A builder of horizontal injection presses, 250 to 480 t, wants to deliver them with a take-out robot already fitted. The robot stands on the fixed platen, reaches down into the open mould, takes the moulded part and puts it down beside the press. On the way it turns the part from facing the mould to facing down. It works day and night in warm air inside the guard fence. Every second in the mould costs output.

The press builder's fitters want to bolt it on, plug it in and stock few spares. When the robot rests, a crane must reach the mould from above. There is free room behind the platen, over the injection unit. The arm may come down only over the mould or beside the press, and must not sink when power or air fails.

The maker is a sheet-metal and machining shop. Its press brake folds 1250 mm at most, and its longest mill takes 2500 mm.

| Item | Target or limit |
|---|---|
| Volume | 300 a year |
| Travel | 1700 mm sideways, 700 mm along the press, 1100 mm down; 90° turn of the tool |
| Load, tool included | 10 kg, centred up to 50 mm off the tool's mounting face |
| Full travel, one way | sideways 1.6 s, down or up 1.0 s |
| Return to a taught point | within 0.1 mm |
| Overall length | 3000 mm |
| Height above platen | 1650 mm |
| Reach in front of mounting centre at rest, without tool | 400 mm |
| Mass | 300 kg |
| Supply | 230 V single phase, 2590 W; air at 0.5 to 0.6 MPa |
| Signals | EUROMAP 67 |
| Platen holes | six M16, three by two, 112 by 90 mm apart |
| Tool's screws | four M6 on 74 by 52 mm |
| Works cost | €6,500 |

---

**What has to move, and how fast**

The vertical travel sets the pace. At 2.13 m/s and 6.4 m/s², 1100 mm takes 1.10/2.13 + 2.13/6.4 = 0.85 s. Sideways, 1.6 m/s and 5 m/s² give 1.70/1.6 + 1.6/5 = 1.38 s. Against the 1.0 and 1.6 s allowed, both leave some time in hand, though the arm's settling comes on top.

I estimate the moving masses at 29 kg for the carriage with its drives, 30 kg for the crosswise member and head, 16 kg for the vertical members and 10 kg for the load. That makes 85 kg on the traverse, to be weighed on the first robot.

**Fitting under the crane**

A single vertical arm would have to stand its whole stroke above its upper guide. With that guide block's top at 858 mm, the arm would reach 1958 mm, and the limit is 1650 mm. So the vertical axis is a telescope. A first stage travels 550 mm, and a belt round two rollers on it, clamped to the head and to the arm, moves the arm 550 mm more. The top is then at 1484 mm.

Crosswise, I could fix a beam on the carriage and run the head along it. It would always reach about 850 mm in front of the mounting centre, where only 400 mm is allowed. Instead the whole beam slides as a ram with the head on its nose. Drawn back, the foremost point is the tool plate at 326 mm. The price is a tail that stands about 900 mm behind, where there is room.

**The long overhang**

The traverse beam is a steel box section, 180 by 100 by 8 mm. If it were held only over the foot, the carriage would hang 1554 mm out. I let the pedestal run on as a nose to x = 1164, which leaves 582 mm. With I = 6.6 million mm⁴, 834 N bends that length by 834 × 582³/(3 × 210,000 × 6.6 million) = 0.04 mm; the full overhang would give nineteen times as much. The same section in aluminium would bend three times as far. The closed box also resists twist: a 10 kg load at full reach lowers the tool by about 0.05 mm through the beam's own twist.

The pedestal is welded from laser-cut S235, with 8 mm sides and a 15 mm foot and top. At 300 a year this suits the shop and needs no pattern. The rails lie on two flat bars welded to the beam and milled in one set-up, so the seats share a plane. At 2283 mm the beam fits the mill. The cable tray behind it is too long for the press brake, so it comes in two lengths.

**One belt drive, three times**

A ball screw with 20 mm lead would have to turn at 4800 rpm over a 1.7 m span. A rack needs grease above the mould. I take toothed belts, HTD 8M, 30 mm wide. Each is anchored at both ends to one member of its axis, and wraps a 24-tooth pulley between two plain idlers on the other. The motor rides with the pulley, so one kit of pulley, idlers and bearings serves all three axes.

The cost target and the fitters' spares both ask for one motor frame: 750 W, 2.39 N m rated, 7.16 N m peak. Only the reducer changes, and the vertical motor has a brake. With a 30.6 mm pitch radius and 95% efficiency:

- Traverse, 6:1: 445 N rated, 1335 N peak, 1.6 m/s. It needs 85 × 5 = 425 N.
- Crosswise, 8:1: 594 N rated, 1.2 m/s. It needs 56 × 5 = 280 N.
- Vertical, 9:1: 668 N rated, 1.07 m/s at the stage and twice that at the tool.

On the vertical axis the arm and load count double in weight and fourfold in inertia. The static pull is (9.7 + 2 × 16.3) × 9.81 = 415 N. Lifting at 3.2 m/s² at the stage adds 75 × 3.2 = 240 N, so 655 N in all. Standing still asks 415 × 0.0306/9 = 1.4 N m at the motor. The spring-applied brake holds 4 N m.

**Carriage, ram and arm**

The carriage ties two sets of guide blocks, a reducer and two idlers together. Milled from solid it would start as a 17 kg slab, most of it chips. A sand casting in A356 has its pads in place and leaves far less to mill. Ram, stage and arm are 6063 extrusions, because each is one constant section about a metre long. The ram and stage have milled rail seats. Size 20 ball guides carry everything except the arm, which has size 15.

The arm is slim, 40 by 58 mm, to enter the mould. The tool plate's middle hangs 969 mm below its lower block. The load alone, 50 N at the traverse's acceleration, bends the arm about 1.3 mm, so the controller lets the arm settle before it goes down; the wait is to be set on the first robot.

**Turning the part**

Only two positions are needed, so a fourth servo with its drive isn't worth its cost. Air is there anyway. The load's centre lies 120 mm from the pivot and asks 10 × (9.81 + 6.4) × 0.12 = 19.5 N m in a lift. A cylinder of 50 mm bore with a 20 mm rod pulls 825 N at 0.5 MPa. On a plain crank with the same 47 mm of travel that falls to 19.4 N m at the ends, which leaves nothing in hand. A rack on a 30 mm pitch radius gives 24.7 N m throughout. A 40 mm cylinder with a 16 mm rod would give only 15.8 N m.

Shock absorbers with solid bodies set both ends of the turn. The tool plate carries the four M6 threads, and its dowel holes let a tool go back in the same place.

**Lines, stops and safety**

Three cable chains follow one another from the control box behind the pedestal to the hollow arm. Cams on the beam tell two switches whether the carriage is over the mould or beside the press. The outside-zone switch and the arm-up switch also pull in relays of their own in the "mould area free" contact, without any processor. Emergency stop runs in two channels, each with a contactor and a safe-torque-off input. The valve island's non-return valve keeps pressure in the wrist if the supply fails. Traverse and ram have no holding brakes; their drives brake them dynamically when power goes.

**Building and servicing**

The pedestal and beam come first, then the rails. The carriage is built on the bench and run on from the rails' end. Its belt, tray, chain and lamp box go on next, then ram, crosswise drive, head, stage, arm and wrist, and at the end the control box and the covers. The cylinder's four screws are tightened only once the wrist's walls and flange are fixed, so that it lines up with the rack. The traverse pulley and idlers come out downward through an 80 mm hole in beam and top plate.

**Check against the brief**

- Volume: 300 a year isn't shown until the shop's hours for each robot are worked out; apart from jigs, only the casting, extrusions and end caps need tools of their own.
- Travel: met, 1700, 700 and 1100 mm, and 90°.
- Load: at the lowest air pressure the wrist gives 24.7 N m, before friction, against the 19.5 N m needed; to be tested.
- Times: 1.38 s and 0.85 s calculated; to be tested.
- Return within 0.1 mm: to be tested.
- Day and night in warm air: not shown; the life of belts and guides and the heat in motors and control box must be worked out before release.
- Length about 2730 of 3000 mm, height 1484 of 1650 mm, front reach 326 of 400 mm: met.
- Mass: about 261 kg, to be weighed.
- Electrical supply: designed for 230 V and 2590 W; the draw is to be tested. Air: the wrist is sized at 0.5 MPa; the vacuum at that pressure is to be tested.
- EUROMAP 67: the socket is there, the signals are to be tested. Platen holes, six for M16 at 112 by 90 mm, and tool screws, four M6 on 74 by 52 mm: met.
- Descent only in the two zones: cams and switches report them to the controller, whose lock is to be tested. No sinking without power: the brake holds 4 N m against 1.4 N m; the sag while it closes is to be tested. The wrist's hold without power or air depends on its valve and on leakage, and is to be tested. Holding the raised arm when a belt breaks: missed.
- Cost: not costed; parts and hours have yet to be priced against the €6,500. The shared drive kit, air wrist, welded pedestal and folded covers serve it.

Two weak spots stay open, the belts' bend and a shock absorber's angle. Steel-cord belts like idlers of 100 mm or more on their backs. Mine are 60 mm to keep the head short, so the belts have high-flex cords and are wear parts. The belt maker must still rate their life at this bend; if it is too short, the idlers and the head must grow. The peaks of the crosswise and vertical motors would put 54 and 61 N m through reducers rated at 50 N m, so the controller limits them to 90 and 80% of their peak current, which gives 49 N m at each. One shock absorber is struck at 14.8° and rated for 15°, so a plain type is no spare. A stroke only 0.1 mm longer would pass 15°, so this absorber and its anvil must move out from their 25 mm lever.
One weak spot I can't accept: if the doubling belt breaks with the arm up, the arm falls about 550 mm before a buffer catches it, and a fitter may be at the mould below. If the vertical belt breaks, the stage falls too, and the arm comes down about 1100 mm. Before release the head must get a mechanical catch that holds the raised arm itself, whichever belt breaks. At rest it would bear up to (9.7/2 + 16.3) × 9.81 = 207 N. Still to be worked out are its place beside the stage and the arm's chain, its spring and release, the switch that tells the controller it is open, and its strength if the motor drives the arm against it. The model doesn't have this catch yet.

design.py (build123d, millimetres) builds the pieces and their assembly, and ends with product, the parts list, where each made piece names the folder of its shop programs. Its other words: bodies: what moves as one, the first standing still; joins: how the copies of a body hold; joints: a tree, each at 0 in the pose drawn; stops: copies that meet at the end of a range; couples: gears, screws, belts and cables; cables: drawn only; order: each copy with the way it comes from, and how far; show: about six seconds of the product at work; stands: false if it is held, hung or bolted down; mounted: what a wall, door or bench holds; carries: the load of its use; yearly: how many are made in a year; spec: the ratings, loads, sizes and flows of such a product; drives: what moves each axis; tools: tool points with their payload. Part 1 of 5:

FILE: design.py
"""Three-axis servo take-out robot for injection presses: traverse 1700, crosswise 700, telescopic vertical 1100, pneumatic wrist.

x runs along the beam, the arm hangs at -y, z rises from the platen, and the arm's centre line is x = 0 at home.
Pieces that occur once are built on these datums; pieces that repeat are built round their own origin. A pair (a, b) is a span.
"""

import functools
import math
from collections import Counter

from build123d import *


X, Y, Z = Vector(1, 0, 0), Vector(0, 1, 0), Vector(0, 0, 1)
CUT = Mode.SUBTRACT
BOTH = (-1, 1)

# ---- strokes
TRAVERSE, CROSSWISE, VERTICAL, FLIP = 1700, 700, 1100, 90

# ---- stock and standard parts
SHEET, BEND_R, STOUT = 1.5, 1.5, 3  # covers and their bends; trays and brackets are bent at their own thickness
PITCH = {3: 0.5, 4: 0.7, 5: 0.8, 6: 1.0, 8: 1.25, 10: 1.5}
CLEAR = {3: 3.4, 4: 4.5, 5: 5.5, 6: 6.6, 8: 9, 10: 11}
COUNTERBORE = {4: 8, 5: 10, 6: 11, 8: 14}
PORT_THREAD = {5: 16, 8: 22}  # depth of thread in an extrusion's screw ports
RAIL_PITCH, RAIL_SHOULDER, SEAT_STOCK = 60, (4, 3.5), 1.5  # every rail lies on a milled seat, against a shoulder; an extrusion has stock for both
PIN, SMALL_PIN = (6, 16), (4, 12)  # dowels, ISO 2338
DIAMOND_PLAY, DIAMOND_LAND = 0.02, 1  # the second pin of a pair: its head is f7, and only two lands are left of it
DIAMOND_COLLAR, COLLAR_RIM, COLLAR_ROOM = 2, 1, 0.5  # its collar lies flush in a seat, shut in between the two pieces
GUIDE = {  # ball guides HGH20CA and HGH15CA
    20: dict(rail=(20, 17.5), seat=9, counterbore=9.5, hole=6, block=(77.5, 44, 30), steel=50.5, holes=(36, 32), screw=5, thread=6, nipple=(8, 12, 24)),
    15: dict(rail=(15, 15), seat=9.7, counterbore=7.5, hole=4.5, block=(61.4, 34, 28), steel=39.4, holes=(26, 26), screw=4, thread=5, nipple=(5, 5.3, 20))}
SWITCH, SWITCH_HOLES = (36, 18, 18), [(8, s * 5.25) for s in BOTH]  # block proximity switch that senses through its top; its lead leaves at x = 0
SWITCH_LEAD, SWITCH_GAP = 4, 2  # three cores in one sheath; flags pass at less than half of the 5 mm range
BUFFERS = {"long": (28, 35), "top": (24, 52), "home": (30, 32), "short": (24, 16)}
CLINCH_HOLE, STANDOFF_HOLE, STANDOFF, GROMMET_HOLE, PANEL_HOLE = 5.4, 4.2, 10, 25, 22.5

# ---- pedestal
FOOT_X, FOOT_Y, FOOT_T = (-168, 192), (-90, 90), 15
SKIM = 1  # what is milled off the foot and the top plate once the pedestal is welded
FOOT_HOLES, FOOT_HOLE = [(x, s * 45) for x in (-100, 12, 124) for s in BOTH], 18  # for M16 in the platen
FOOT_FIXTURE = [(x, s * 45) for x in (-44, 68) for s in BOTH]  # holes for the milling fixture
PEDESTAL_HALF, PEDESTAL_T, PEDESTAL_TOP = 86, 8, 350
SIDE_OUTLINE = [(-154, FOOT_T), (179, FOOT_T), (192, 84, 25), (1152, 285, 30), (1164, PEDESTAL_TOP), (-74, PEDESTAL_TOP)]
SIDE_EYES, SIDE_EYE = [(342, 306), (736, 306)], 40
SIDE_THREADS = [(x, z) for x in (-90, -26) for z in (62, 122)] + [(733, 214), (765, 214)]
TOP_PLATE_X, TOP_WINDOWS = (-74, 1164), [(190, 400), (440, 570), (640, 820), (880, 960)]
TALL_RIB, SHORT_RIB, TALL_RIB_X, SHORT_RIB_X = 220, 85, 160, (600, 850)
HAND_HOLE, RIB_ARCH = ((45, 245), 128), (90, 110)  # in back wall and tall rib: a socket and wrench reach the platen's bolts
DOWELS, DOWEL, DOWEL_Z = [(90, 0), (1010, 0)], (10, 20), 356  # they stand in blind holes
DOWEL_SLOT, DOWEL_PLAY = 2, 0.05  # the beam takes the second dowel in a slot, so much longer and wider than it
SERVICE_AT, SERVICE_HOLE = (520, -4), 80  # through top plate and beam: the traverse pulley and idlers are changed from below

# ---- traverse beam
BEAM_X, BEAM_Y, BEAM_Z, BEAM_WALL, BEAM_R = (-188, 2095), (-90, 90), (365, 465), 8, 14
BEAM_STEP, BEAM_STEP_Z, STEP_R, REBATE = 25, 441, 4.5, (20, 100, 3)  # the rebate under each end takes the cap's tongue
BEAM_TOP = BEAM_Z[1]
DRAINS_X = range(-100, 2001, 700)  # for the milling fixture and the coating line
RAIL_PAD, RAIL_STOCK = (25, 8), 4  # flat bar, welded on; the stock takes up the tube's bow and twist
RAIL_Z, RAIL_Y, TRAVERSE_RAIL, TRAVERSE_RAIL_X = BEAM_TOP + RAIL_PAD[1] - RAIL_STOCK, 66, 2160, -148  # the blocks may overrun home by 23
CAP_LENGTH, CAP_RAKE, CAP_WALL, CAP_EDGE, CAP_DRAFT, CAP_GAP = 176, 22, 3, 13, 1, 0.3
CAP_BADGE, CAP_GROOVES = (90, 36, 1.5), (-30, 0, 30)
CAP_CHANNEL, CAP_CHANNEL_FROM, CAP_CHANNEL_R, CAP_SHOULDER = (108, 4), 45, 14, 25  # width and depth of the sunk middle, where it starts, its corners, and the slope of its sides
CAP_STAY, CAP_STAY_HOLES, STAY_DRAFT = (36, 28), (15, -1), 0.5  # a second tongue, let into the beam's top
CAP_SLEEVE, STAY_SLEEVE, SLEEVE_HOLE = (6, 4.3, 3), (6, 4.3, 2.5), 6.2  # the caps' screws tighten on steel sleeves, so the plastic can't creep from under them
BRACKET, BRACKET_Y, BRACKET_BASE, BRACKET_WALL = (50, 64, 62), 46, 22, 4
BRACKET_X = (-177, 2073)  # a whole number of teeth lies between their anchors
BRACKET_HOLES, BRACKET_BUFFER, BRACKET_SPARE, BRACKET_WASHER = [(x, s * 26) for x in (-4, 12) for s in BOTH], (12, 51), (-22, 12), 1.6
BRACKET_SLOT, JACK, JACK_THREAD = 6, (16, 7), 10  # a jack screw bears on the rail's end, and slides the bracket to tension the belt
FLAG, ANGLE_FLAG, FLAG_HOLES = (38, 16, 10), (40, 20, 3), (21, 31)
ZONE_CAM, ZONE_CAM_HOLES, ZONE_Y = 420, (30, 210, 390), (-13, 12)  # flat bar like the flags; a track for each zone switch
ZONE_CAMS_X = ([-115], [795, 795 + ZONE_CAM])  # over the mould for the first 400 of the traverse, and clear of the press from 900 on
TRAY_JOINT = 1000  # the tray comes in two lengths
TRAY_X, TRAY_Y, TRAY_Z, TRAY_LIP = (-60, 1982), (BEAM_Y[1], 260), (305, 415), 21
TRAY_WINDOW, TRAY_ENTRY = ((1755, 1859), (317, BEAM_Z[0])), (240, 540)  # the window keeps a sill above the bend

# ---- belt drives: HTD 8M, each a 24-tooth pulley between two plain idlers
BELT_PITCH, BELT_BACK, BELT_TOOTH, PULLEY_TEETH = 8, 2, 3.4, 24
PITCH_R = BELT_PITCH * PULLEY_TEETH / math.tau
PULLEY_R, PULLEY_FLANGE, PULLEY_WIDTH, BELT_WIDTH = PITCH_R - 0.69, 68, 36, 30
DRIVE_PLATE_T, BELT_DROP, SHAFT_END = 16, 36, 46  # from the reducer's face to the belt's middle, and to the shaft's end
IDLER_D, IDLER_BORE, IDLER_WIDTH, AXLE_D, SPACER = 60, 24, 32, 12, (16, 12.2)  # as large as the pulley; the belts have high-flex cords for the reverse bend
COLLAR, RETURN_COLLAR = [(16, 4)], [(16, 8), (25, 3)]  # an axle's steps: diameter, and how far each stands off its seat
AXLE_SOCKET = (5.1, 6)  # a 5 mm key holds the axle while its nut is tightened
IDLER_BEARING = PIVOT_BEARING = (12, 17.1, 28, 8)  # 6001: bore, inner ring, outside, width
IDLER_SEAT, PIVOT_SEAT = IDLER_BEARING[2] - 0.02, PIVOT_BEARING[2] + 0.01  # N7 and H7: a cheek slides over its ring, so no press goes through the balls
PIVOT_JOURNAL = PIVOT_BEARING[0] + 0.01  # m5
MOTOR_SQUARE, MOTOR_LENGTH, BRAKE_MOTOR_LENGTH, MOTOR_PCD, MOTOR_PILOT, MOTOR_SHAFT = 80, 134, 165, 90, 70, 19  # 80 frame, 750 W
MOTOR_PLUGS, PLUG_OUT, PLUG_LENGTH = {"power": (-10, 70), "encoder": (10, 105)}, 45, 22
REDUCER_LENGTH, REDUCER_PCD, REDUCER_PILOT, REDUCER_SHAFT, ANGLE_REACH = 98, 70, 60, 20, (90, 88)  # planetary, 80 frame
PILOT_LENGTH, REGISTER_DEPTH, SHAFT_HOLE = 3, 3.5, 32  # the pilot's bore is only a shallow step, so the screws' heads bear on whole metal
HUB_D, HUB_SCREW = 38, (13.5, -4, -10)  # the slit collar on a reducer's input, and where its screw bears
MOTOR_RATED, MOTOR_PEAK, MOTOR_RPM, GEAR_YIELD = 2.39, 7.16, 3000, 0.95
RATIO = {"traverse": 6, "crosswise": 8, "vertical": 9}
CURRENT_LIMIT = {"traverse": 1, "crosswise": 0.9, "vertical": 0.8}  # of the peak, set in the controller: it keeps the reducers under 50 N m
# Ten teeth of 220 N each hold a belt's end, against a peak pull of 1600 N.
ANCHOR, ANCHOR_TEETH, DRAW_DEPTH, STRAP_T = (80, 46, 18), [BELT_PITCH * (k - 4.5) for k in range(10)], 10, 4
ANCHOR_HOLES, STRAP_RELIEF = [(x, s * 19) for x in (-28, 0, 28) for s in BOTH], (8, 1)  # a strap's thin end lets it run close to an idler
TONGUE, TONGUE_SCREW_DEPTH = (38, 36, 7), 12.5  # a traverse anchor's first five teeth lie inside its bracket
SHORT_STRAP, SHORT_STRAP_HOLES = 40, [(i * 12, j * 19) for i in BOTH for j in BOTH]
TENSION_GAP, BELT_PLAY, BELT_PINCH = 12, 1, 0.2  # what a draw screw can take up, the room across a clamp's channel, and its squeeze on the belt's back

# ---- carriage
PAD_Z, BLOCK_TOP = 495, RAIL_Z + GUIDE[20]["block"][2]
CARRIAGE_Z, WEB_Z, SADDLE_Z = (516, 532), 518, 544
COVER_X, COVER_Y, COVER_Z, COVER_R = (131, 280), (-128, 198), (500, 660), 15
CARRIAGE_OUTLINE = [(-116, -108, 10), (100, -108, 12), (118, COVER_Y[0] + SHEET, 12), (COVER_X[1] - SHEET, COVER_Y[0] + SHEET, 4),
                    (COVER_X[1] - SHEET, COVER_Y[1] - SHEET, 4), (110, COVER_Y[1] - SHEET, 12), (80, 116, 12), (-116, 116, 10)]
TRAVERSE_BLOCKS = [(x, s * RAIL_Y) for x in (-86, 177) for s in BOTH]
BLOCK_PADS = [((-111, -61), (-96, -43)), ((-115, -61), (42, 89)), ((152, 202), (-96, -43)), ((152, 202), (43, 89))]  # the front two keep a datum edge; the second meets the home buffer
PULLEY_RELIEF = PULLEY_FLANGE + 4  # milled into the cast pad beside the traverse pulley
RAM_RAIL_X = 37
RAM_BLOCKS = [(s * RAM_RAIL_X, y) for y in (-72, 74) for s in BOTH]
STRIKER, CHAIN_PAD, ZONE_PAD = ((250, 305), (44, 72)), ((225, 270), (125, 180)), ((-100, -70), (-24, 23))
SADDLES = [((-59, 82), (-108, -44)), ((-59, 59), (42, 106))]
CABLE_SLOT, LEAD_HOLES = ((146, 204), (129, 173)), [(245, -33), *((-30, y) for y in ZONE_Y)]
CAST_DRAFT, CAST_FILLET, FIXTURE_SPOTS, FIXTURE_RECESS = 2, 3, [(0, 0), (240, -95), (240, 100)], (28, 5)
CHEVRONS, CHEVRON_Y, CHEVRON_PITCH, CHEVRON_Z, CHEVRON = 7, -94, 39.5, 588, (16, 11, 5)
COVER_NOTCH = ((-69, -19), (COVER_Z[0] - 1, 541))
PILLARS, PILLAR_D = [(x, 112 + s * y) for x, y in ((140, 69), (235, 57)) for s in BOTH], 18
STAND_X, STAND_Y, STAND_Z = (90, 250), (34, 190), (610, 610 + DRIVE_PLATE_T)
SHELF_OUTLINE, SHELF_SLOT = [(-330, -108, 8), (-66, -108, 4), (-66, 340, 8), (-165, 340, 8), (-165, 20, 20), (-330, 20, 8)], ((-132, -76), (110, 196))
LAMP_BOX = (-492, -180), (-150, 10), (SADDLE_Z, 705)
LAMP, BUZZER = (-460, 656), (-387, 656)
IO_BOARD, RELAY_BOARD, BOARD_T, BOARD_INSET = (160, 100), (240, 70), 1.6, 5
IO_PLUGS = {"bus": (64, -29), "ram": (64, 15), "traverse": (48, -41), "crosswise": (32, -41), "mould zone": (16, -41), "outside zone": (-16, -41), "lamp": (-55, 41), "buzzer": (-40, 41)}
RELAY_PLUGS = {"supply": (100, -26), "safety": (62, -26), "second contactor": (14, -26), "first contactor": (-28, -26), "brake": (-42, -26), "controller": (-80, -26),
               "press": (62, 27), "interlock": (-30, 27), "fan": (-100, 27)}
LIP = 16

# ---- ram
RAM_X, RAM_Y, RAM_Z = (-60, 60), (-128, 879), (SADDLE_Z + GUIDE[20]["block"][2], 680)
RAM_WALLS = dict(side=6, floor=8, roof=5, corner=14)
RAM_PORTS = [(-16, 586), (16, 586), (-48, 640), (48, 640)]  # screw ports for M8
RAM_PINS = [(-s * 53, 581) for s in BOTH]  # they set the head square
RAM_EYES, RAM_EYE, RAM_EYE_Z = (446, 596, 746), 52, 631
RAM_RAIL, RAM_RAIL_Y = 980, -127  # 16 to spare at home and 40 at full reach
TAIL_Y, TAIL_R, TAIL_STEP, TAIL_GRIP_X = (RAM_Y[1], RAM_Y[1] + 16), 12, 62, 21
STOP_X, STOP_Y, STOP_Z, STOP_BUFFER = (10, 50), (856, TAIL_Y[0]), (514, 570), (30, 531)
LUG_X, LUG_Y, LUG_Z = (RAM_X[1], 76), (-84, -56), (573, 607)
RAM_FLAGS_Y, RAM_FLAG_Z = (-111, 553, 589), SADDLE_Z + SWITCH[2] + SWITCH_GAP  # home, slow down, end

# ---- head
HEAD_X, HEAD_Y, HEAD_Z = (-100, RAM_X[1]), (-148, RAM_Y[0]), (548, 862)
STAGE_RAIL_X, HEAD_BLOCKS_Z = -47, (588, 819)
LIFT_Y, LIFT_Z, LIFT_SPREAD = -76, 741, 72
HEAD_WINDOW_X, HEAD_WINDOW = (-20, 36), (32, 106)  # from the pulley's level up, and down; the inner edges clear the belt's teeth
HEAD_AXLE_X, KEEPER = (-44, HEAD_X[1] - 0.2), 10.5  # a washer beside each axle laps its end
CHEEK_X, CHEEK_Y, CHEEK_Z = (-BELT_DROP, DRIVE_PLATE_T - BELT_DROP), (HEAD_Y[1], -30), (688, 790)
CHEEK_PINS = [(sum(CHEEK_X) / 2, LIFT_Z + s * 40) for s in BOTH]
SWITCH_ARM, SWITCH_ARM_Z = [(-100, HEAD_Y[0]), (-76, HEAD_Y[0]), (-76, -241, 6), (-50, -241), (-50, -259), (-74, -259, 6), (-90, -243, 6)], (548, 564)  # it reaches round the stage
HEAD_COVER_X, HEAD_COVER_Y, HEAD_COVER_Z = (-171.5, 61.5), (HEAD_Y[1], -15), (686, HEAD_Z[1] + SHEET)
COVER_POST = (-50, 696)
HOOD_Y, HOOD_SIDE, HOOD_CREASE, HOOD_RIDGE, HOOD_TAIL = (-13, 180), 20, 787, -20, 35
HOOD_SKIRT, HOOD_POSTS = 662, [(25, 669), (150, 669)]  # its far wall stands on two posts
VALVES = (-50, 10), (10, 130), (RAM_Z[1], 745)

# ---- first stage
STAGE_X, STAGE_Y, STAGE_Z, END_PLATE_T = (-58, 16), (-214, HEAD_Y[0] - GUIDE[20]["block"][2]), (527, 1467), 12
STAGE_STEP = (-26, -188)  # the rear face steps back for the belt's anchors
STAGE_VOIDS = [((-53, -31), (-209, -188)), ((-21, 11), (-204, -193))]
STAGE_PORTS = [(-53, -183), (-31, -183), (-15, -209), (11, -209)]  # screw ports for M5
STAGE_RAIL, STAGE_RAIL_Z, ARM_RAIL, ARM_RAIL_Z, ARM_RAIL_END = 936, 529, 880, 505, 55  # the arm's rail runs on past the lower end plate
RETURN_Y, RETURN_Z, RETURN_SLOT = (STAGE_Y[0] + STAGE_STEP[1]) / 2, (600, 1390), 6
ROLLER_D, ROLLER_FLANGE, ROLLER_WIDTH, ROLLER_TRACK, RETURN_WASHER = 44, 50, 24, 17, (25, 10.5, 2.5)
DOUBLING_X, DOUBLING_WIDTH, DOUBLING_T = STAGE_X[1] + RETURN_COLLAR[0][1] + ROLLER_WIDTH / 2, 15, 1.6  # HTD 5M and its back
DOUBLING_PITCH, DOUBLING_TOOTH = 5, (3.2, 2.2)
DOUBLING_R = ROLLER_D / 2 + DOUBLING_TOOTH[1]
CLAMP_X, CLAMP_HEIGHT, CLAMP_BAR_T, CLAMP_HOLES = (20, 53), 44, 8, [(i * 12, j * 15) for i in BOTH for j in BOTH]
GUARD_X, GUARD_Y = (22, 57), (-278, -180)
SIDE_SLOTS, FRONT_SLOTS, SLOT_COUNT, SLOT_PITCH = (829, 1166), (668, 1006), 6, 20
STAGE_BUFFER, STAGE_TARGET = (40, -141), (45, HEAD_Y[0] - SWITCH[2] - SWITCH_GAP - 6.5)  # the stage's home switch sees the head of an M8 screw
ARM_BUFFER = (38, -250)  # it ends the telescope's stroke, and catches the arm if the doubling belt parts

# ---- arm and wrist
ARM_X, ARM_Y, ARM_Z = (-20, 20), (-300, STAGE_Y[0] - GUIDE[15]["block"][2]), (395, 1372)
ARM_SIDE, ARM_FACE, ARM_BEAD = 3, 4, (12, 11.5)  # walls, and the beads in the rear corners that take the screws
ARM_ROOM = (ARM_X[0] + ARM_SIDE, ARM_X[1] - ARM_SIDE), (ARM_Y[0] + ARM_FACE, ARM_Y[1] - ARM_BEAD[1])
ARM_MID, ARM_BLOCKS_Z, ARM_CLAMP_Z, ARM_ENTRY_Z = sum(ARM_Y) / 2, (1150, 1335), 1253, 1150
ARM_ENTRY_Y, BORE_Y, ARM_CLAMP_HEIGHT, ARM_CAP = -281, -273, 68, (3, 12)
ARM_STOP_Y, ARM_FLAG = (-264, -236), (-250, 520)
SHIELD_X, SHIELD_Z, SHIELD_DEPTH = (-103, 18), (1120, ARM_Z[1]), 40
FLANGE, FLANGE_Z, TONGUE_Z, SPIGOT_TOP, FLANGE_BORE = (74, 66), (369, ARM_Z[0]), 356, 440, 22
WRIST_HALF, WRIST_FACE, WRIST_Y, WRIST_BOTTOM = 27, 36, (-298, -238), 165
PIVOT_Y, PIVOT_Z, PIVOT_D, PIVOT_KEY, PIVOT_HALF = -256, 184, 16, (5, 45), 26
KEYSEAT_AT, KEYWAY_TO = PIVOT_D / 2 - 3, PIVOT_D / 2 + 2.3  # DIN 6885
MODULE, PINION_TEETH, PINION_WIDTH, BACKLASH = 1.5, 40, 19.8, 0.1
PINION_R, RACK_PITCH = MODULE * PINION_TEETH / 2, math.pi * MODULE
PINION_HUB, SECTOR_EDGE = 13.5, 7  # a sector: thirteen teeth serve the quarter turn
RACK_WIDTH, RACK_BACK, RACK_Z, RACK_GAPS, SLIDE_PLAY = 19, -293, (PIVOT_Z - 4, 257.5), 13, 0.05
RACK_HEAD, RACK_WEB, RACK_NOTCH = 11, 5, 12  # the head slides between guide and back, and spares the piston rod the rack's offset
RACK_HOLE, HEAD_PLAY = 10.5, 0.1  # ISO 273 fine, so that the rack sits nearer the rod's axis than the cylinder can float; the head's play at the back
CYLINDER_Z, CYLINDER_BORE, CYLINDER_ROD, AIR = (268, TONGUE_Z), 50, 20, (0.5, 0.6)  # compact cylinder SDAS 50 x 50; MPa
CYLINDER_SIDE, CYLINDER_RIB, CYLINDER_HOLES, CYLINDER_THREAD = 62, (9, 20), 48, 18
CYLINDER_PORTS_Z, PORT, PORT_DEPTH = (345, 279), (13.2, 1.337), 9  # G1/4, in the rib on the far side
TONGUE_HALF, RELIEF_Z = CYLINDER_SIDE / 2 + 0.3, CYLINDER_Z[0] - 1  # the cheeks stand clear of the cylinder
RESTRICTOR_NOSE = (22, 15)
GUIDE_Y, RACK_GUIDE_Z, REED_GROOVES, REED_GROOVE = (ARM_MID - CYLINDER_SIDE / 2, RACK_BACK - SLIDE_PLAY), (204, 266), (-9, 9), 4.5
GUIDE_EAR, TONGUE_WIDTH, GUIDE_TONGUE_Z = (10.5, -262, 247), 14, PIVOT_Z - 12  # an ear's inner side, end and top; the tongue backs the rack at the mesh
BACK_Y, BACK_Z, BACK_TONGUE_Z = (-248, WRIST_Y[1]), (221, 262), 200
MANIFOLD, MANIFOLD_PORTS, FITTING = ((-25, 25), (WRIST_Y[1], WRIST_Y[1] + 12), (242, 258)), (-19, -9, 9, 19), 14  # two suction and two gripping lines
MANIFOLD_THREAD = (5, 5)  # M5, and its depth: each inlet on top meets an outlet in the rear face
SENSOR_BOX = (-54, -WRIST_FACE), (-291, -269), (193, 263)  # the tool's two part-present switches plug in here
CHEEK_PORTS = {11: (-268, 320), 9: (-268, 234), 6.6: (-289, 174)}  # diameter, y and z; the rack is greased through the second
CHEEK_THREADS, WRIST_PINS = [(-254, 303), (-268, 203)], [(-268, 224), (-243, 253)]  # spare M3 threads; a dowel each for guide and back
HOLDER_HALF, HOLDER_BAR, HOLDER_Z, HOLDER_R, LUG_MID = 25.8, (-317, -308), (164, 198), 14, 18.5
HOLDER_TAIL, STOP_LEVERS = (35, 6), (25, 29)  # the left lug's tail: its reach, and how far it lies under the pivot; the anvils' levers
ABSORBER, ABSORBER_NUT = (12, 1, 50), (14, 4)  # M12 x 1, made for side loads, since the anvils swing in at a slant; its body is the stop that sets an end of the flip
TOOL_PLATE, TOOL_Z, TOOL_THREADS = (90, 68, 9), 181, [(i * 37, j * 26) for i in BOTH for j in BOTH]  # four M6 for the tool
TOOL_SMALL_THREADS = [(i * 24, j * 17) for i in BOTH for j in BOTH]  # M4
TOOL_PINS, TOOL_PIN_HOLES = (-11, 11), (-27, 27)  # a dowel and a diamond pin to the holder, and two reamed holes for the tool's own
TOOL_Y = HOLDER_BAR[0] - TOOL_PLATE[2]

# ---- cable chains: span across, link height, levels of the two runs' middles, ends of the runs, middle of the bend
CHAIN_WALL, CHAIN_FOOT, CHAIN_FOOT_T = 3, 45, 5
TRAVERSE_CHAIN = dict(across=(115, 190), height=34, runs=(TRAY_Z[0] + STOUT + 17, PAD_Z - 17), ends=(950, 220), bend=1120, link=50)
RAM_CHAIN = dict(across=(-130, -75), height=28, runs=(SADDLE_Z + STOUT + 14, 686), ends=(280, 250), bend=690, link=40)
ARM_CHAIN = dict(across=(-98, -72), height=22, runs=(HEAD_Y[0] - 11, ARM_Y[0] + 11), ends=(650, 1170), bend=1295, link=30)  # its loop stays under the upper return axle
RAM_TRAY_X, RAM_TRAY_Y, RAM_TRAY_LIP = (-137, -68), (200, 765), 28

# ---- control box behind the pedestal
CONTROL_BOX = (-330, 180), (PEDESTAL_HALF, 286), (110, 298)
PANEL_X, PANEL_Z, PANEL_T, PANEL_GAP = (-302, 168), (127, 281), 4, 5
PANEL_Y = CONTROL_BOX[1][0] + SHEET + PANEL_GAP + PANEL_T
GEAR = {"Drive unit": ((-295, -140), (139, 269), 150), "Mains filter": ((-125, -81), (185, 232), 35), "Contactor": ((-70, -25), (175, 236), 85),
        "Safety relay": ((32, 54.5), (175, 236), 105), "Power supply": ((90, 135), (175, 236), 110), "Braking resistor": ((-15, 125), (139, 153), 20)}  # x, z and depth on the mounting plate
GEAR_TWINS = {"Contactor": 52, "Safety relay": 28}  # how far the second of each stands from the first
FAN, BREAKER, MAINS_GLAND = (186, 204), (243, 225), (264, 140)  # y, z in the end walls
PRESS_SOCKET, PENDANT_SOCKET, FENCE_SOCKET = (150, 150), (228, 145), (140, 212)
HAN_FLANGE, HAN_CUTOUT, HAN_HOLES = (102, 56, 4), (82, 48), [(i * 46, j * 21) for i in BOTH for j in BOTH]  # bulkhead housing of size 32 A, for EUROMAP 67
CABLE_EXIT, STOP_BUTTON, RESET_BUTTON = (152.5, 262), (60, 235), (0, 235)
REGULATOR = (445, 262)
EARTH_STUD, LOCK_WASHER, TERMINAL = (5, 12), 0.6, (16, 2)  # M5; a ring terminal's wire leaves so far out, and so high

ZINC, WHITE = "zinc steel", "white paint"


# ======================================================================== modelling aids

def at(point, way=Z, side=None):
    """A place with its z along way and its x along side."""
    return Location(Plane(point, x_dir=side, z_dir=way))


def plan(z):
    """Sketch in x, y."""
    return Plane.XY.offset(z)


def front(y):
    """Sketch in x, z; extrudes toward -y."""
    return Plane((0, y, 0), x_dir=X, z_dir=-Y)


def flank(x):
    """Sketch in y, z; extrudes toward +x."""
    return Plane((x, 0, 0), x_dir=Y, z_dir=X)


def size(span):
    return span[1] - span[0]


def mid(span):
    return sum(span) / 2


def about(centre, width):
    return centre - width / 2, centre + width / 2


def grown(span, by):
    return span[0] - by, span[1] + by


def square(side):
    return [(i * side / 2, j * side / 2) for i in BOTH for j in BOTH]


def outline(corners):
    """A face through corners (u, v) or (u, v, radius)."""
    points, ends = [Vector(*c[:2]) for c in corners], []
    for k, (corner, p) in enumerate(zip(corners, points)):
        a, b = (points[k - 1] - p).normalized(), (points[(k + 1) % len(points)] - p).normalized()
        r, half = sum(corner[2:]), math.acos(a.dot(b)) / 2
        ends.append([p + a * r / math.tan(half), p + (a + b).normalized() * (r / math.sin(half) - r), p + b * r / math.tan(half)] if r else [p])
    edges = []
    for before, end in zip(ends[-1:] + ends, ends):
        edges += [Edge.make_line(before[-1], end[0])] if (before[-1] - end[0]).length > 1e-6 else []
        edges += [Edge.make_three_point_arc(*end)] if len(end) > 1 else []
    face = Face(Wire(edges))
    return face if face.normal_at().Z > 0 else -face


def patch(u, v, r=0):
    """A rectangle over two spans."""
    return outline([(u[0], v[0], r), (u[1], v[0], r), (u[1], v[1], r), (u[0], v[1], r)])


def bent(corners, t=SHEET, r=BEND_R):
    """The section of a bent sheet that lies to the left of a line through corners; a third number is that bend's inside radius."""
    points = [Vector(*c[:2]) for c in corners]
    ways = [(b - a).normalized() for a, b in zip(points, points[1:])]
    near, far = [], []
    for corner, p, a, b in zip(corners, points, ways[:1] + ways, ways + ways[-1:]):
        q, turn, inside = p + Z.cross(a + b) * t / (1 + a.dot(b)), a.cross(b).Z, sum(corner[2:]) or r
        near.append((p.X, p.Y, (inside + t * (turn > 0)) * (abs(turn) > 1e-6)))
        far.append((q.X, q.Y, (inside + t * (turn < 0)) * (abs(turn) > 1e-6)))
    return outline(near + far[::-1])


def slit(a, b, width):
    """A round-ended slot from a to b."""
    a, b = Vector(*a), Vector(*b)
    along = (b - a).normalized() * width / 2
    across = Z.cross(along)
    return outline([(p.X, p.Y, width / 2) for p in (a - along - across, b + along - across, b + along + across, a - along + across)])


def prism(plane, faces, length, mode=Mode.ADD, taper=0):
    """Extrudes one face or several from a plane."""
    extrude([plane * f for f in (faces if isinstance(faces, list) else [faces])], length, dir=plane.z_dir, taper=taper, mode=mode)


def block(x, y, z, mode=Mode.ADD):
    with Locations((mid(x), mid(y), mid(z))):
        Box(abs(size(x)), abs(size(y)), abs(size(z)), mode=mode)


def rods(points, way, d, length, mode=Mode.ADD):
    """Round bosses or holes that start at points and run along way."""
    with Locations(*[at(p, way) for p in points]):
        Cylinder(d / 2, length, align=(Align.CENTER, Align.CENTER, Align.MIN), mode=mode)


def turned(profile):
    """Revolves a profile of (radius, z) about z."""
    revolve(Plane.XZ * outline(profile), Axis.Z)


def threads(points, way, d, depth, through=False):
    """Tapped holes along way; a blind one has its core drilled three pitches deeper."""
    rods(points, way, d, depth, CUT)
    if not through:
        rods(points, way, d - PITCH[d] if d != 8 else 6.8, depth + 3 * PITCH[d], CUT)


def countersinks(points, way, d, depth):
    """Clearance holes with a seat for ISO 10642 heads."""
    rods(points, way, CLEAR[d], depth, CUT)
    with Locations(*[at(p, way) for p in points]):
        Cone(1.12 * d + 0.1, CLEAR[d] / 2, 1.12 * d + 0.1 - CLEAR[d] / 2, align=(Align.CENTER, Align.CENTER, Align.MIN), mode=CUT)


def spots(place, points, z=0):
    """Points of a piece's own plane, where the piece stands."""
    return [(place * Pos(*p[:2], z)).position for p in points]


def way_of(place):
    return Plane(place).z_dir


class Screws:
    """A set of like screws: the body that carries them, the way their heads face, and where the heads bear."""

    KINDS = {"cap": ("ISO4762", "Cap screw"), "button": ("ISO7380", "Button screw"), "sunk": ("ISO10642", "Countersunk screw"), "hex": ("ISO4017", "Hexagon bolt")}
    sets, counts = [], Counter()

    def __init__(self, kind, d, length, body, way, seats):
        self.kind, self.d, self.length, self.body, self.way, self.seats = kind, d, length, body, way, [Vector(p) for p in seats]
        self.bought, self.name = (f"{word} M{d}x{length}" for word in self.KINDS[kind])
        self.copies = [f"{self.name}-{self.counts[self.name] + k + 1}" for k in range(len(seats))]
        self.counts[self.name] += len(seats)
        self.sets.append(self)

    def below(self, depth):
        return [p - self.way * depth for p in self.seats]

    def clear(self, sink=0):
        """Their clearance holes, counterbored by sink."""
        if self.kind == "sunk":
            return countersinks(self.seats, -self.way, self.d, self.length)
        rods(self.seats, -self.way, CLEAR[self.d], self.length, CUT)
        if sink:
            rods(self.seats, self.way, COUNTERBORE[self.d], sink, CUT)

    def tap(self, through=0):
        """Their tapped holes: blind, or through as far below the heads as given."""
        threads(self.seats, -self.way, self.d, through or self.length + math.ceil(2 * PITCH[self.d]), bool(through))

    def step(self):
        return put(*self.copies, way=self.way, travel=self.length + 12)


def put(*copies, way=Z, travel=60):
    return {"put": list(copies), "from": [round(v, 4) for v in way], "travel": travel}


def rail_holes(length, first=None):
    """Evenly from both ends, or from a first one."""
    count = int(length - (first + 30 if first else 20)) // RAIL_PITCH + 1
    return [((first or (length - (count - 1) * RAIL_PITCH) / 2) + k * RAIL_PITCH, 0) for k in range(count)]


def rail_seat(guide, centre, level, side, out, stock):
    """In an extrusion's section: the shoulder on one side of a rail, and the stock that is milled off shoulder and seat."""
    (wide, high), rail_width = RAIL_SHOULDER, GUIDE[guide]["rail"][0]
    edge = centre + side * rail_width / 2
    shoulder = patch((edge - side * stock, edge + side * wide), (level, level + out * high))
    return [shoulder, patch(about(centre, rail_width), (level, level + out * stock))] if stock else [shoulder]


def pin_holes(places, pin):
    """Reamed blind holes for dowels that stand half in each piece."""
    depth = pin[1] / 2 + pin[0] / 4 + 0.5
    for place in places:
        rods([place.position - way_of(place) * depth], way_of(place), pin[0], 2 * depth, CUT)


def collar_seats(places, pin, side):
    """Counterbores for the collars of diamond pins, behind (-1) or before (1) the joint."""
    for place in places:
        rods([place.position], side * way_of(place), pin[0] + 2 * COLLAR_RIM + COLLAR_ROOM, DIAMOND_COLLAR, CUT)


def block_holes(guide):
    along, across = GUIDE[guide]["holes"]
    return [(i * along / 2, j * across / 2) for i in BOTH for j in BOTH]


def chain_holes(chain, run):
    """Along and across: the two screws of a chain's end link."""
    return [(chain["ends"][run] + k, mid(chain["across"])) for k in (15, 35)]


def board_holes(board):
    return [(i * (board[0] / 2 - BOARD_INSET), j * (board[1] / 2 - BOARD_INSET)) for i in (-1, 0, 1) for j in BOTH]


def lid_holes(case):
    """x, z of a lid's screws."""
    return [(x, z) for x in grown(case[0], -16) for z in grown(case[2], -10)]


def gear_holes(name):
    """x, z of the screws in the two feet of a unit on the mounting plate."""
    x, z, _ = GEAR[name]
    return [(u, v) for u in ([mid(x)] if size(x) < 50 else grown(x, -15)) for v in grown(z, 5)]


def gear_shifts(name):
    return [0, GEAR_TWINS[name]] if name in GEAR_TWINS else [0]


# ======================================================================== places

# A drive's place is on its reducer's output face: z toward the reducer, y toward the belt's straight run.
DRIVES = {
    "traverse": dict(place=at((166, -9, CARRIAGE_Z[1]), Z, X), idlers=(66, 12)),
    "crosswise": dict(place=at((184, 112, STAND_Z[1]), Z, Y), idlers=(42, 184 - RAM_X[1] - ANCHOR[2] - BELT_BACK - IDLER_D / 2)),
    "vertical": dict(place=at((CHEEK_X[0], LIFT_Y, LIFT_Z), -X, -Z), idlers=(LIFT_SPREAD, LIFT_Y - STAGE_STEP[1] - ANCHOR[2] - BELT_BACK - IDLER_D / 2))}
PLACE = {axis: drive["place"] for axis, drive in DRIVES.items()}
IDLER_SPOTS = {axis: [(s * drive["idlers"][0], drive["idlers"][1]) for s in BOTH] for axis, drive in DRIVES.items()}
MOTORS = {"traverse": PLACE["traverse"] * Pos(0, 0, REDUCER_LENGTH), "crosswise": PLACE["crosswise"] * Pos(0, 0, REDUCER_LENGTH) * Rot(0, 0, -90),
          "vertical": at((CHEEK_X[0] - ANGLE_REACH[0], LIFT_Y + ANGLE_REACH[1], LIFT_Z), Y, -X)}
INLETS = {axis: Plane((0, -ANGLE_REACH[1], ANGLE_REACH[0]), x_dir=X, z_dir=-Y) if axis == "vertical" else plan(REDUCER_LENGTH) for axis in DRIVES}  # on the reducer
HUBS = {axis: PLACE[axis] * Location(INLETS[axis]) for axis in DRIVES}
RETURNS = [at((DOUBLING_X, RETURN_Y, z), -X, Y) for z in RETURN_Z]
IDLERS = [PLACE[axis] * Pos(*p, -BELT_DROP) for axis in DRIVES for p in IDLER_SPOTS[axis]] + RETURNS
IDLER_WIDTHS = [IDLER_WIDTH] * 6 + [ROLLER_WIDTH] * 2
AXLE_SIZES = [(DRIVE_PLATE_T, IDLER_WIDTH, COLLAR)] * 4 + [(size(STAGE_X), ROLLER_WIDTH, RETURN_COLLAR)] * 2  # grip, roller and collar
AXLES = [place * Pos(0, 0, width / 2 + collar[0][1]) for place, (_, width, collar) in zip(IDLERS[:4] + RETURNS, AXLE_SIZES)]
AXLE_WASHERS = [place * Pos(0, 0, grip) for place, (grip, *_) in zip(AXLES, AXLE_SIZES)]
IDLER_BEARINGS = [place * Pos(0, 0, z) for place, width in zip(IDLERS, IDLER_WIDTHS) for z in (-width / 2, width / 2 - IDLER_BEARING[3])]
IDLER_SPACERS = [place * Pos(0, 0, IDLER_BEARING[3]) for place in IDLER_BEARINGS[::2]]

# The toothed faces of the belts, and their anchors: z toward the belt's back, x toward its free end.
TRAVERSE_BELT_Y, TRAVERSE_BELT_Z = IDLERS[0].position.Y + IDLER_D / 2 + BELT_BACK, CARRIAGE_Z[1] - BELT_DROP
RAM_BELT_X, RAM_BELT_Z, STAGE_BELT_Y = RAM_X[1] + ANCHOR[2], STAND_Z[1] - BELT_DROP, STAGE_STEP[1] + ANCHOR[2]
TONGUE_ROOT = TONGUE[0] - ANCHOR[0] / 2  # this shoulder bears on the bracket
TRAVERSE_ANCHORS_X, SHORT_STRAP_X = grown(BRACKET_X, BRACKET[0] / 2 - TONGUE_ROOT), mid((TONGUE_ROOT, ANCHOR[0] / 2))
RAM_ANCHOR_Y, STAGE_ANCHORS_Z = LUG_Y[1] + TENSION_GAP + ANCHOR[0] / 2, (STAGE_Z[0] + TENSION_GAP + ANCHOR[0] / 2, STAGE_Z[1] - ANCHOR[0] / 2)
TONGUE_ANCHORS = [at((x, TRAVERSE_BELT_Y, TRAVERSE_BELT_Z), -Y, s * X) for s, x in zip(BOTH, TRAVERSE_ANCHORS_X)]
ANCHORS = [at((RAM_BELT_X, RAM_ANCHOR_Y, RAM_BELT_Z), X, -Y), *(at((0, STAGE_BELT_Y, z), Y, s * Z) for s, z in zip(BOTH, STAGE_ANCHORS_Z))]
TAIL_GRIP, TAIL_TEETH = at((TAIL_GRIP_X, TAIL_Y[1], RAM_BELT_Z), Y, X), [TAIL_GRIP_X + u for u in ANCHOR_TEETH[1:]]
STRAPS, SHORT_STRAPS = [place * Pos(0, 0, BELT_BACK) for place in ANCHORS + [TAIL_GRIP]], [place * Pos(SHORT_STRAP_X, 0, BELT_BACK) for place in TONGUE_ANCHORS]
DRAW_LINES = [place * at((ANCHOR[0] / 2, 0, -DRAW_DEPTH), X) for place in ANCHORS]
DRAW_NUTS = [line * Pos(0, 0, TENSION_GAP - 4) for line in DRAW_LINES[:2]]

RAIL_PADS = [at((TRAVERSE_RAIL_X + TRAVERSE_RAIL / 2, s * RAIL_Y, BEAM_TOP), Z, -s * X) for s in BOTH]
TRAVERSE_RAILS = [Pos(TRAVERSE_RAIL_X, s * RAIL_Y, RAIL_Z) for s in BOTH]
RAM_RAILS = [at((s * RAM_RAIL_X, RAM_RAIL_Y, RAM_Z[0]), -Z, Y) for s in BOTH]
STAGE_RAIL_AT, ARM_RAIL_AT = at((STAGE_RAIL_X, STAGE_Y[1], STAGE_RAIL_Z), Y, Z), at((0, STAGE_Y[0], ARM_RAIL_Z), -Y, Z)
CARRIAGE_BLOCKS, SADDLE_BLOCKS = [Pos(*p, RAIL_Z) for p in TRAVERSE_BLOCKS], [at((*p, RAM_Z[0]), -Z, Y) for p in RAM_BLOCKS]
HEAD_BLOCKS, ARM_BLOCKS = [at((STAGE_RAIL_X, STAGE_Y[1], z), Y, s * Z) for s, z in zip(BOTH, HEAD_BLOCKS_Z)], [at((0, STAGE_Y[0], z), -Y, Z) for z in ARM_BLOCKS_Z]

CAPS = [at((BEAM_X[0] + BEAM_STEP - CAP_GAP, 0, mid(BEAM_Z)), Z, -X), at((BEAM_X[1] - BEAM_STEP + CAP_GAP, 0, mid(BEAM_Z)), Z, X)]
BRACKETS = [Pos(x, BRACKET_Y, BEAM_TOP) for x in BRACKET_X]
BEAM_FLAGS, ARM_FLAG_AT = [Pos(290 + x, -33, BEAM_TOP) for x in (0, TRAVERSE)], at((ARM_X[0], *ARM_FLAG), -X, Z)  # home and end; arm up
ZONE_CAMS = [Pos(x, y, BEAM_TOP) for y, row in zip(ZONE_Y, ZONE_CAMS_X) for x in row]
RAM_FLAGS = [at((RAM_X[1], y, RAM_FLAG_Z), X, Z) for y in RAM_FLAGS_Y]
SWITCH_SHELF_Z = BEAM_TOP + FLAG[2] + SWITCH_GAP + SWITCH[2]
SWITCHES = [at((286, -33, SWITCH_SHELF_Z), -Z, X), *(at((mid(ZONE_PAD[0]) + 8, y, PAD_Z), -Z, -X) for y in ZONE_Y), at((70, -84, SADDLE_Z), Z, -Y),
            at((STAGE_TARGET[0], HEAD_Y[0], 592), -Y, -Z), at((ARM_X[0] - FLAG[2] - SWITCH_GAP - SWITCH[2], ARM_FLAG[0], SWITCH_ARM_Z[1]), X, -Z)]  # traverse, two zones, crosswise, stage, arm
LONG_BUFFERS = [at((BRACKET_X[1] - BRACKET[0] / 2, BRACKET_Y + BRACKET_BUFFER[0], BEAM_TOP + BRACKET_BUFFER[1]), -X), at((STOP_BUFFER[0], STOP_Y[0], STOP_BUFFER[1]), -Y)]
HOME_BUFFER = BRACKETS[0] * at((BRACKET[0] / 2, *BRACKET_BUFFER), X)
SHORT_BUFFERS = [at((0, SADDLES[0][1][0], CARRIAGE_Z[1]), -Y), at((*STAGE_BUFFER, STAGE_Z[0]))]
END_PLATES = [Pos(0, 0, STAGE_Z[0] - END_PLATE_T), Pos(0, 0, STAGE_Z[1])]
CLAMP_BARS = [at((DOUBLING_X, RETURN_Y + DOUBLING_R, LIFT_Z), -Y, X), at((DOUBLING_X, RETURN_Y - DOUBLING_R, ARM_CLAMP_Z), Y, X)]
HEAD_PINS = [at((x, HEAD_Y[1], z), Y, line) for pair, line in ((RAM_PINS, X), (CHEEK_PINS, Z)) for x, z in pair]  # a dowel and a diamond pin each; x runs through both
CHEEK_PINS_AT, TOOL_PINS_AT = [at((s * WRIST_HALF, *p), s * X) for p in WRIST_PINS for s in BOTH], [at((x, HOLDER_BAR[0], TOOL_Z), -Y, X) for x in TOOL_PINS]
PIVOT = at((0, PIVOT_Y, PIVOT_Z), X, -Y)
ANVILS, ANVIL_HEAD = [(LUG_MID, PIVOT_Y - STOP_LEVERS[0], HOLDER_Z[1]), (-LUG_MID, PIVOT_Y + STOP_LEVERS[1], PIVOT_Z - HOLDER_TAIL[1])], 4
ABSORBERS = [at(Vector(ANVILS[0]) + Z * ANVIL_HEAD), at((-LUG_MID, PIVOT_Y + HOLDER_TAIL[1] - ANVIL_HEAD, PIVOT_Z + STOP_LEVERS[1]), -Y)]  # z runs back from the nose
ABSORBER_NUTS = [at((*ANVILS[0][:2], GUIDE_EAR[2])), at((-LUG_MID, GUIDE_EAR[1], PIVOT_Z + STOP_LEVERS[1]), Y)]
SET_SCREW = at((LUG_MID, PIVOT_Y, HOLDER_Z[0]), -Z)
RESTRICTORS = [at((-CYLINDER_SIDE / 2 - CYLINDER_RIB[0], ARM_MID, z), -X, Y) for z in CYLINDER_PORTS_Z]
FITTINGS = [at((x, y, z), way) for y, z, way in ((mid(MANIFOLD[1]), MANIFOLD[2][1], Z), (MANIFOLD[1][1], mid(MANIFOLD[2]), Y)) for x in MANIFOLD_PORTS]
ARM_GROMMET = at((ARM_X[0], ARM_ENTRY_Y, ARM_ENTRY_Z), -X)
PIVOT_BEARINGS = [at((s * PIVOT_HALF, PIVOT_Y, PIVOT_Z), s * X) for s in BOTH]
IO_BOARD_AT, RELAY_BOARD_AT = at((-390, LAMP_BOX[1][1] - STANDOFF, 625), -Y, X), Pos(-5, 242, CONTROL_BOX[2][0] + STANDOFF)
STANDOFFS = [place * Pos(*p, -STANDOFF) for place, board in ((RELAY_BOARD_AT, RELAY_BOARD), (IO_BOARD_AT, IO_BOARD)) for p in board_holes(board)]
GROMMETS = [at((-215, LAMP_BOX[1][1], 600), Y), at((-260, LAMP_BOX[1][1], 600), Y), at((LAMP_BOX[0][1], -21, 572), X)]
LAMP_BOX_FEET = [(x, y) for x in (-310, -210) for y in (-90, -15)]
DOOR_NUTS = [at((x, CONTROL_BOX[1][1] - SHEET, z), -Y) for x, z in lid_holes(CONTROL_BOX)]
LAMP_BOX_NUTS = [at((x, LAMP_BOX[1][0] + SHEET, z), Y) for x, z in lid_holes(LAMP_BOX)] + [at((*p, SADDLE_Z + SHEET)) for p in LAMP_BOX_FEET]
CHAIN_SHELF_Z = RAM_CHAIN["runs"][1] - RAM_CHAIN["height"] / 2
CHAIN_NUTS = {"Traverse": [at((*p, TRAY_Z[0]), -Z) for p in chain_holes(TRAVERSE_CHAIN, 0)], "Ram": [at((x, y, CHAIN_SHELF_Z - STOUT), -Z) for y, x in chain_holes(RAM_CHAIN, 1)],
              "Arm": [at((x, ARM_Y[0] - SHEET, z), -Y) for z, x in chain_holes(ARM_CHAIN, 1)]}
# Earth terminals on the floor, the door, the mounting plate and the pedestal: x toward the wire
EARTHS = [at((132, 262, CONTROL_BOX[2][0] + SHEET), Z, -Y), at((130, CONTROL_BOX[1][1], 160), -Y, -X), at((152, PANEL_Y, 205), Y, -Z), at((215, PEDESTAL_HALF, 200), Y, Z)]
EARTH_STUDS = [place * Pos(0, 0, -t) for place, t in zip(EARTHS, (SHEET, SHEET, PANEL_T))]
TERMINALS = [place * Pos(0, 0, LOCK_WASHER) for place in EARTHS]
PANEL_PARTS = [*(at((x, CONTROL_BOX[1][1] + SHEET, z), Y) for x, z in (STOP_BUTTON, RESET_BUTTON)), *(at((x, LAMP_BOX[1][0] - SHEET, z), -Y) for x, z in (LAMP, BUZZER))]
WALL_PARTS = {name: at((x, *p), way, Y) for name, x, p, way in (  # z points out through the wall's inner face
    ("Fan", CONTROL_BOX[0][0] + SHEET, FAN, -X), ("Breaker", CONTROL_BOX[0][1] - SHEET, BREAKER, X),
    ("Fence socket", CONTROL_BOX[0][1] - SHEET, FENCE_SOCKET, X), ("Pendant socket", CONTROL_BOX[0][1] - SHEET, PENDANT_SOCKET, X))}
WALL_HOLES = {"Fan": square(71.5), "Breaker": [(0, -33), (0, 33)], "Fence socket": [(-14, 0), (14, 0)], "Pendant socket": [(0, -19), (0, 19)]}
PRESS_SOCKET_AT = at((CONTROL_BOX[0][1], *PRESS_SOCKET), X, Y)

# ======================================================================== screws

# Button screws clamp thin sheet and stretch little, so they are bought with a nylon patch, and go in dry. The others, if they have no lock nut, are fitted with medium thread-locker.
S = Screws
BEAM_SCREWS = S("cap", 8, 25, "frame", -Z, [(FOOT_HOLES[2][0] + 220 * k, s * FOOT_HOLES[1][1], PEDESTAL_TOP) for k in range(6) for s in BOTH])  # a driver reaches the first two through the foot

TRAVERSE_RAIL_SCREWS = S("cap", 5, 20, "frame", Z, [p for place in TRAVERSE_RAILS for p in spots(place, rail_holes(TRAVERSE_RAIL), GUIDE[20]["seat"])])
BRACKET_SCREWS = S("cap", 6, 35, "frame", Z, [p for place in BRACKETS for p in spots(place, BRACKET_HOLES, BRACKET_BASE + BRACKET_WASHER)])
JACK_SCREW = S("cap", 6, 60, "frame", -X, [(TRAVERSE_RAIL_X - 60, BRACKET_Y + JACK[0], BEAM_TOP + JACK[1])])
BEAM_FLAG_SCREWS = S("sunk", 4, 16, "frame", Z, [p for place in BEAM_FLAGS for p in spots(place, [(x, 0) for x in FLAG_HOLES], FLAG[2])])
ZONE_CAM_SCREWS = S("sunk", 4, 16, "frame", Z, [p for place in ZONE_CAMS for p in spots(place, [(x, 0) for x in ZONE_CAM_HOLES], FLAG[2])])
CAP_SCREWS = S("button", 4, 8, "frame", -Z, [p for place in CAPS for p in spots(place, [(-REBATE[0] / 2, s * 32) for s in BOTH], -size(BEAM_Z) / 2)])
STAY_TOP = size(BEAM_Z) / 2 - BEAM_STEP * math.tan(math.radians(CAP_DRAFT))
STAY_SCREWS = S("button", 4, 8, "frame", Z, [p for place in CAPS for x in CAP_STAY_HOLES for p in spots(place, [(x, 0)], size(BEAM_Z) / 2 - REBATE[2] + STAY_SLEEVE[2])])
TRAY_SCREWS = S("button", 5, 12, "frame", Y, [(380 * k + 20, TRAY_Y[0] + STOUT, 400) for k in range(6)])
EARTH_SCREW = S("button", 5, 10, "frame", Y, spots(TERMINALS[3], [(0, 0)], 1))
PANEL_SCREWS = S("cap", 6, 20, "frame", Y, [(x, PANEL_Y, z) for x in (-70, 155) for z in (135, 273)])
GEAR_SCREWS = S("button", 4, 8, "frame", Y, [(x + shift, PANEL_Y + 2, z) for name in GEAR for shift in gear_shifts(name) for x, z in gear_holes(name)])
FAN_SCREWS = S("button", 4, 10, "frame", -X, spots(WALL_PARTS["Fan"], WALL_HOLES["Fan"], SHEET))
WALL_SCREWS = S("button", 4, 10, "frame", X, [p for name in list(WALL_PARTS)[1:] for p in spots(WALL_PARTS[name], WALL_HOLES[name], SHEET)])
PRESS_SOCKET_SCREWS = S("button", 4, 12, "frame", X, spots(PRESS_SOCKET_AT, HAN_HOLES, HAN_FLANGE[2]))
RELAY_BOARD_SCREWS = S("button", 3, 6, "frame", Z, spots(RELAY_BOARD_AT, board_holes(RELAY_BOARD), BOARD_T))
DOOR_SCREWS = S("button", 4, 8, "frame", Y, [(x, CONTROL_BOX[1][1] + SHEET, z) for x, z in lid_holes(CONTROL_BOX)])
REGULATOR_SCREWS = S("button", 5, 10, "frame", Y, [(REGULATOR[0] + s * 32, PEDESTAL_HALF + 2, REGULATOR[1] + 20) for s in BOTH])
TRAVERSE_CHAIN_SCREWS = S("sunk", 4, 10, "frame", Z, [(*p, TRAY_Z[0] + STOUT + CHAIN_FOOT_T) for p in chain_holes(TRAVERSE_CHAIN, 0)])
SHORT_STRAP_SCREWS = S("button", 4, 16, "frame", -Y, [p for place in SHORT_STRAPS for p in spots(place, SHORT_STRAP_HOLES, STRAP_T)])
TONGUE_ANCHOR_SCREWS = [S("cap", 5, 50, "frame", s * X, spots(place, [(ANCHOR[0] / 2, 0)], -TONGUE_SCREW_DEPTH)) for s, place in zip(BOTH, TONGUE_ANCHORS)]
STRAP_SCREWS = [S("button", 4, 16, body, way_of(place), spots(place, ANCHOR_HOLES, STRAP_T)) for body, place in zip(("ram", "stage", "stage", "ram"), STRAPS)]
DRAW_SCREWS = [S(kind, 8, length, body, way_of(line), spots(line, [(0, 0)], grip)) for line, (kind, body, length, grip) in zip(DRAW_LINES, (
    ("cap", "ram", 55, TENSION_GAP + size(LUG_Y)), ("cap", "stage", 40, TENSION_GAP + END_PLATE_T), ("button", "stage", 30, END_PLATE_T)))]

CARRIAGE_BLOCK_SCREWS = S("cap", 5, 30, "carriage", Z, [p for place in CARRIAGE_BLOCKS for p in spots(place, block_holes(20), 55)])
SADDLE_BLOCK_SCREWS = S("cap", 5, 25, "carriage", -Z, [p for place in SADDLE_BLOCKS for p in spots(place, block_holes(20), 50)])
REDUCER_SCREWS = {axis: S("cap", 6, 20, body, -way_of(PLACE[axis]), spots(PLACE[axis], square(REDUCER_PCD / math.sqrt(2)), 6.5 - DRIVE_PLATE_T))
                  for axis, body in zip(DRIVES, ("carriage", "carriage", "ram"))}
MOTOR_SCREWS = {axis: S("cap", 5, 20, REDUCER_SCREWS[axis].body, way_of(place), spots(place, square(MOTOR_PCD / math.sqrt(2)), 8)) for axis, place in MOTORS.items()}
HUB_SCREWS = {axis: S("cap", 4, 12, f"{axis} rotor", -Plane(place).y_dir, [(place * Pos(HUB_SCREW)).position]) for axis, place in HUBS.items()}
PULLEY_SCREWS = {axis: S("button", 6, 16, f"{axis} pulley", -way_of(place), spots(place, [(0, 0)], -SHAFT_END - 3.5)) for axis, place in PLACE.items()}
PILLAR_SCREWS = S("cap", 8, 110, "carriage", Z, [(*p, STAND_Z[1]) for p in PILLARS])
CHAIN_PAD_SCREWS = S("sunk", 4, 16, "carriage", -Z, [(*p, PAD_Z - CHAIN_FOOT_T) for p in chain_holes(TRAVERSE_CHAIN, 1)])
COVER_SIDE_SCREWS = S("button", 4, 8, "carriage", X, [(COVER_X[1], y, 524.5) for y in (-89, 59, 168)])
COVER_END_SCREWS = [S("button", 4, 8, "carriage", s * Y, [(160, y, 524.5)]) for s, y in zip(BOTH, COVER_Y)]
SWITCH_BRACKET_SCREWS = S("button", 4, 8, "carriage", X, [(COVER_X[1], y, 524.5) for y in (-54, -34)])
SWITCH_SCREWS = [S("cap", 3, 20, body, way_of(place), spots(place, SWITCH_HOLES, SWITCH[2] - 3)) for body, place in zip(["carriage"] * 4 + ["ram"] * 2, SWITCHES)]
SHELF_SCREWS = S("cap", 6, 25, "carriage", Z, [(-86, y, SADDLE_Z) for y in (-RAIL_Y, -32, 32, 102)])
RAM_TRAY_SCREWS = S("button", 5, 12, "carriage", Z, [(mid(RAM_TRAY_X) + s * 17, y, SADDLE_Z + STOUT) for s in BOTH for y in (212, 262)])
RAM_CHAIN_SCREWS = S("sunk", 4, 16, "carriage", Z, [(x, y, SADDLE_Z + STOUT + CHAIN_FOOT_T) for y, x in chain_holes(RAM_CHAIN, 0)])
LAMP_BOX_SCREWS = S("button", 4, 16, "carriage", -Z, [(*p, CARRIAGE_Z[1]) for p in LAMP_BOX_FEET])
IO_BOARD_SCREWS = S("button", 3, 6, "carriage", -Y, spots(IO_BOARD_AT, board_holes(IO_BOARD), BOARD_T))
LID_SCREWS = S("button", 4, 8, "carriage", -Y, [(x, LAMP_BOX[1][0] - SHEET, z) for x, z in lid_holes(LAMP_BOX)])

RAM_RAIL_SCREWS = S("cap", 5, 16, "ram", -Z, [p for place in RAM_RAILS for p in spots(place, rail_holes(RAM_RAIL), GUIDE[20]["seat"])])
HEAD_SCREWS = S("cap", 8, 30, "ram", -Y, [(x, HEAD_Y[0] + 9, z) for x, z in RAM_PORTS])
TAIL_SCREWS = S("cap", 8, 25, "ram", Y, [(x, TAIL_Y[1] - 8.5, z) for x, z in RAM_PORTS if (x, z) != RAM_PORTS[1]])
STOP_SCREWS = S("cap", 6, 35, "ram", Y, [(x, TAIL_Y[1], 556) for x in grown(STOP_X, -9)])
LUG_SCREWS = [S("cap", 5, 25, "ram", X, [(LUG_X[1], y, z) for y in grown(LUG_Y, -7)]) for z in about(RAM_BELT_Z, 20)]
RAM_FLAG_SCREWS = S("sunk", 4, 10, "ram", X, [p for place in RAM_FLAGS for p in spots(place, [(x, 0) for x in FLAG_HOLES], ANGLE_FLAG[2])])
CHAIN_SHELF_SCREWS = S("button", 5, 10, "ram", -X, [(RAM_X[0] - STOUT, y, 656) for y in (260, 290)])
RAM_CHAIN_END_SCREWS = S("sunk", 4, 10, "ram", Z, [(x, y, CHAIN_SHELF_Z + CHAIN_FOOT_T) for y, x in chain_holes(RAM_CHAIN, 1)])
HEAD_BLOCK_SCREWS = S("cap", 5, 20, "ram", Y, [p for place in HEAD_BLOCKS for p in spots(place, block_holes(20), 44.5)])
CHEEK_SCREWS = S("cap", 6, 25, "ram", -Y, [(mid(CHEEK_X), HEAD_Y[0] + 6.5, LIFT_Z + k) for k in (-27, 0, 27)])
SWITCH_ARM_SCREWS = S("cap", 5, 30, "ram", Y, [(x, HEAD_Y[1], mid(SWITCH_ARM_Z)) for x in (-93, -82)])
HEAD_CLAMP_SCREWS = S("cap", 4, 55, "ram", Y, spots(CLAMP_BARS[0], CLAMP_HOLES, CLAMP_BARS[0].position.Y - HEAD_Y[1]))
ARM_CHAIN_SCREWS = S("sunk", 4, 16, "ram", -Y, [(x, HEAD_Y[0] - CHAIN_FOOT_T, z) for z, x in chain_holes(ARM_CHAIN, 0)])
HEAD_COVER_SCREWS = S("button", 4, 8, "ram", Z, [(x, mid(HEAD_Y), HEAD_COVER_Z[1]) for x in (-80, 0)])
POST_SCREWS = S("button", 4, 8, "ram", X, [(HEAD_COVER_X[1], *COVER_POST)])
HOOD_SCREWS = S("button", 4, 8, "ram", Z, [(HOOD_SIDE + 12, y, RAM_Z[1] + SHEET) for y in (10, 100, 190)])
SKIRT_SCREWS = S("button", 6, 10, "ram", -X, [(HEAD_COVER_X[0], *p) for p in HOOD_POSTS])
KEEPER_SCREWS = S("button", 4, 8, "ram", X, [(HEAD_X[1] + 1, p.position.Y, p.position.Z + KEEPER) for p in IDLERS[4:6]])
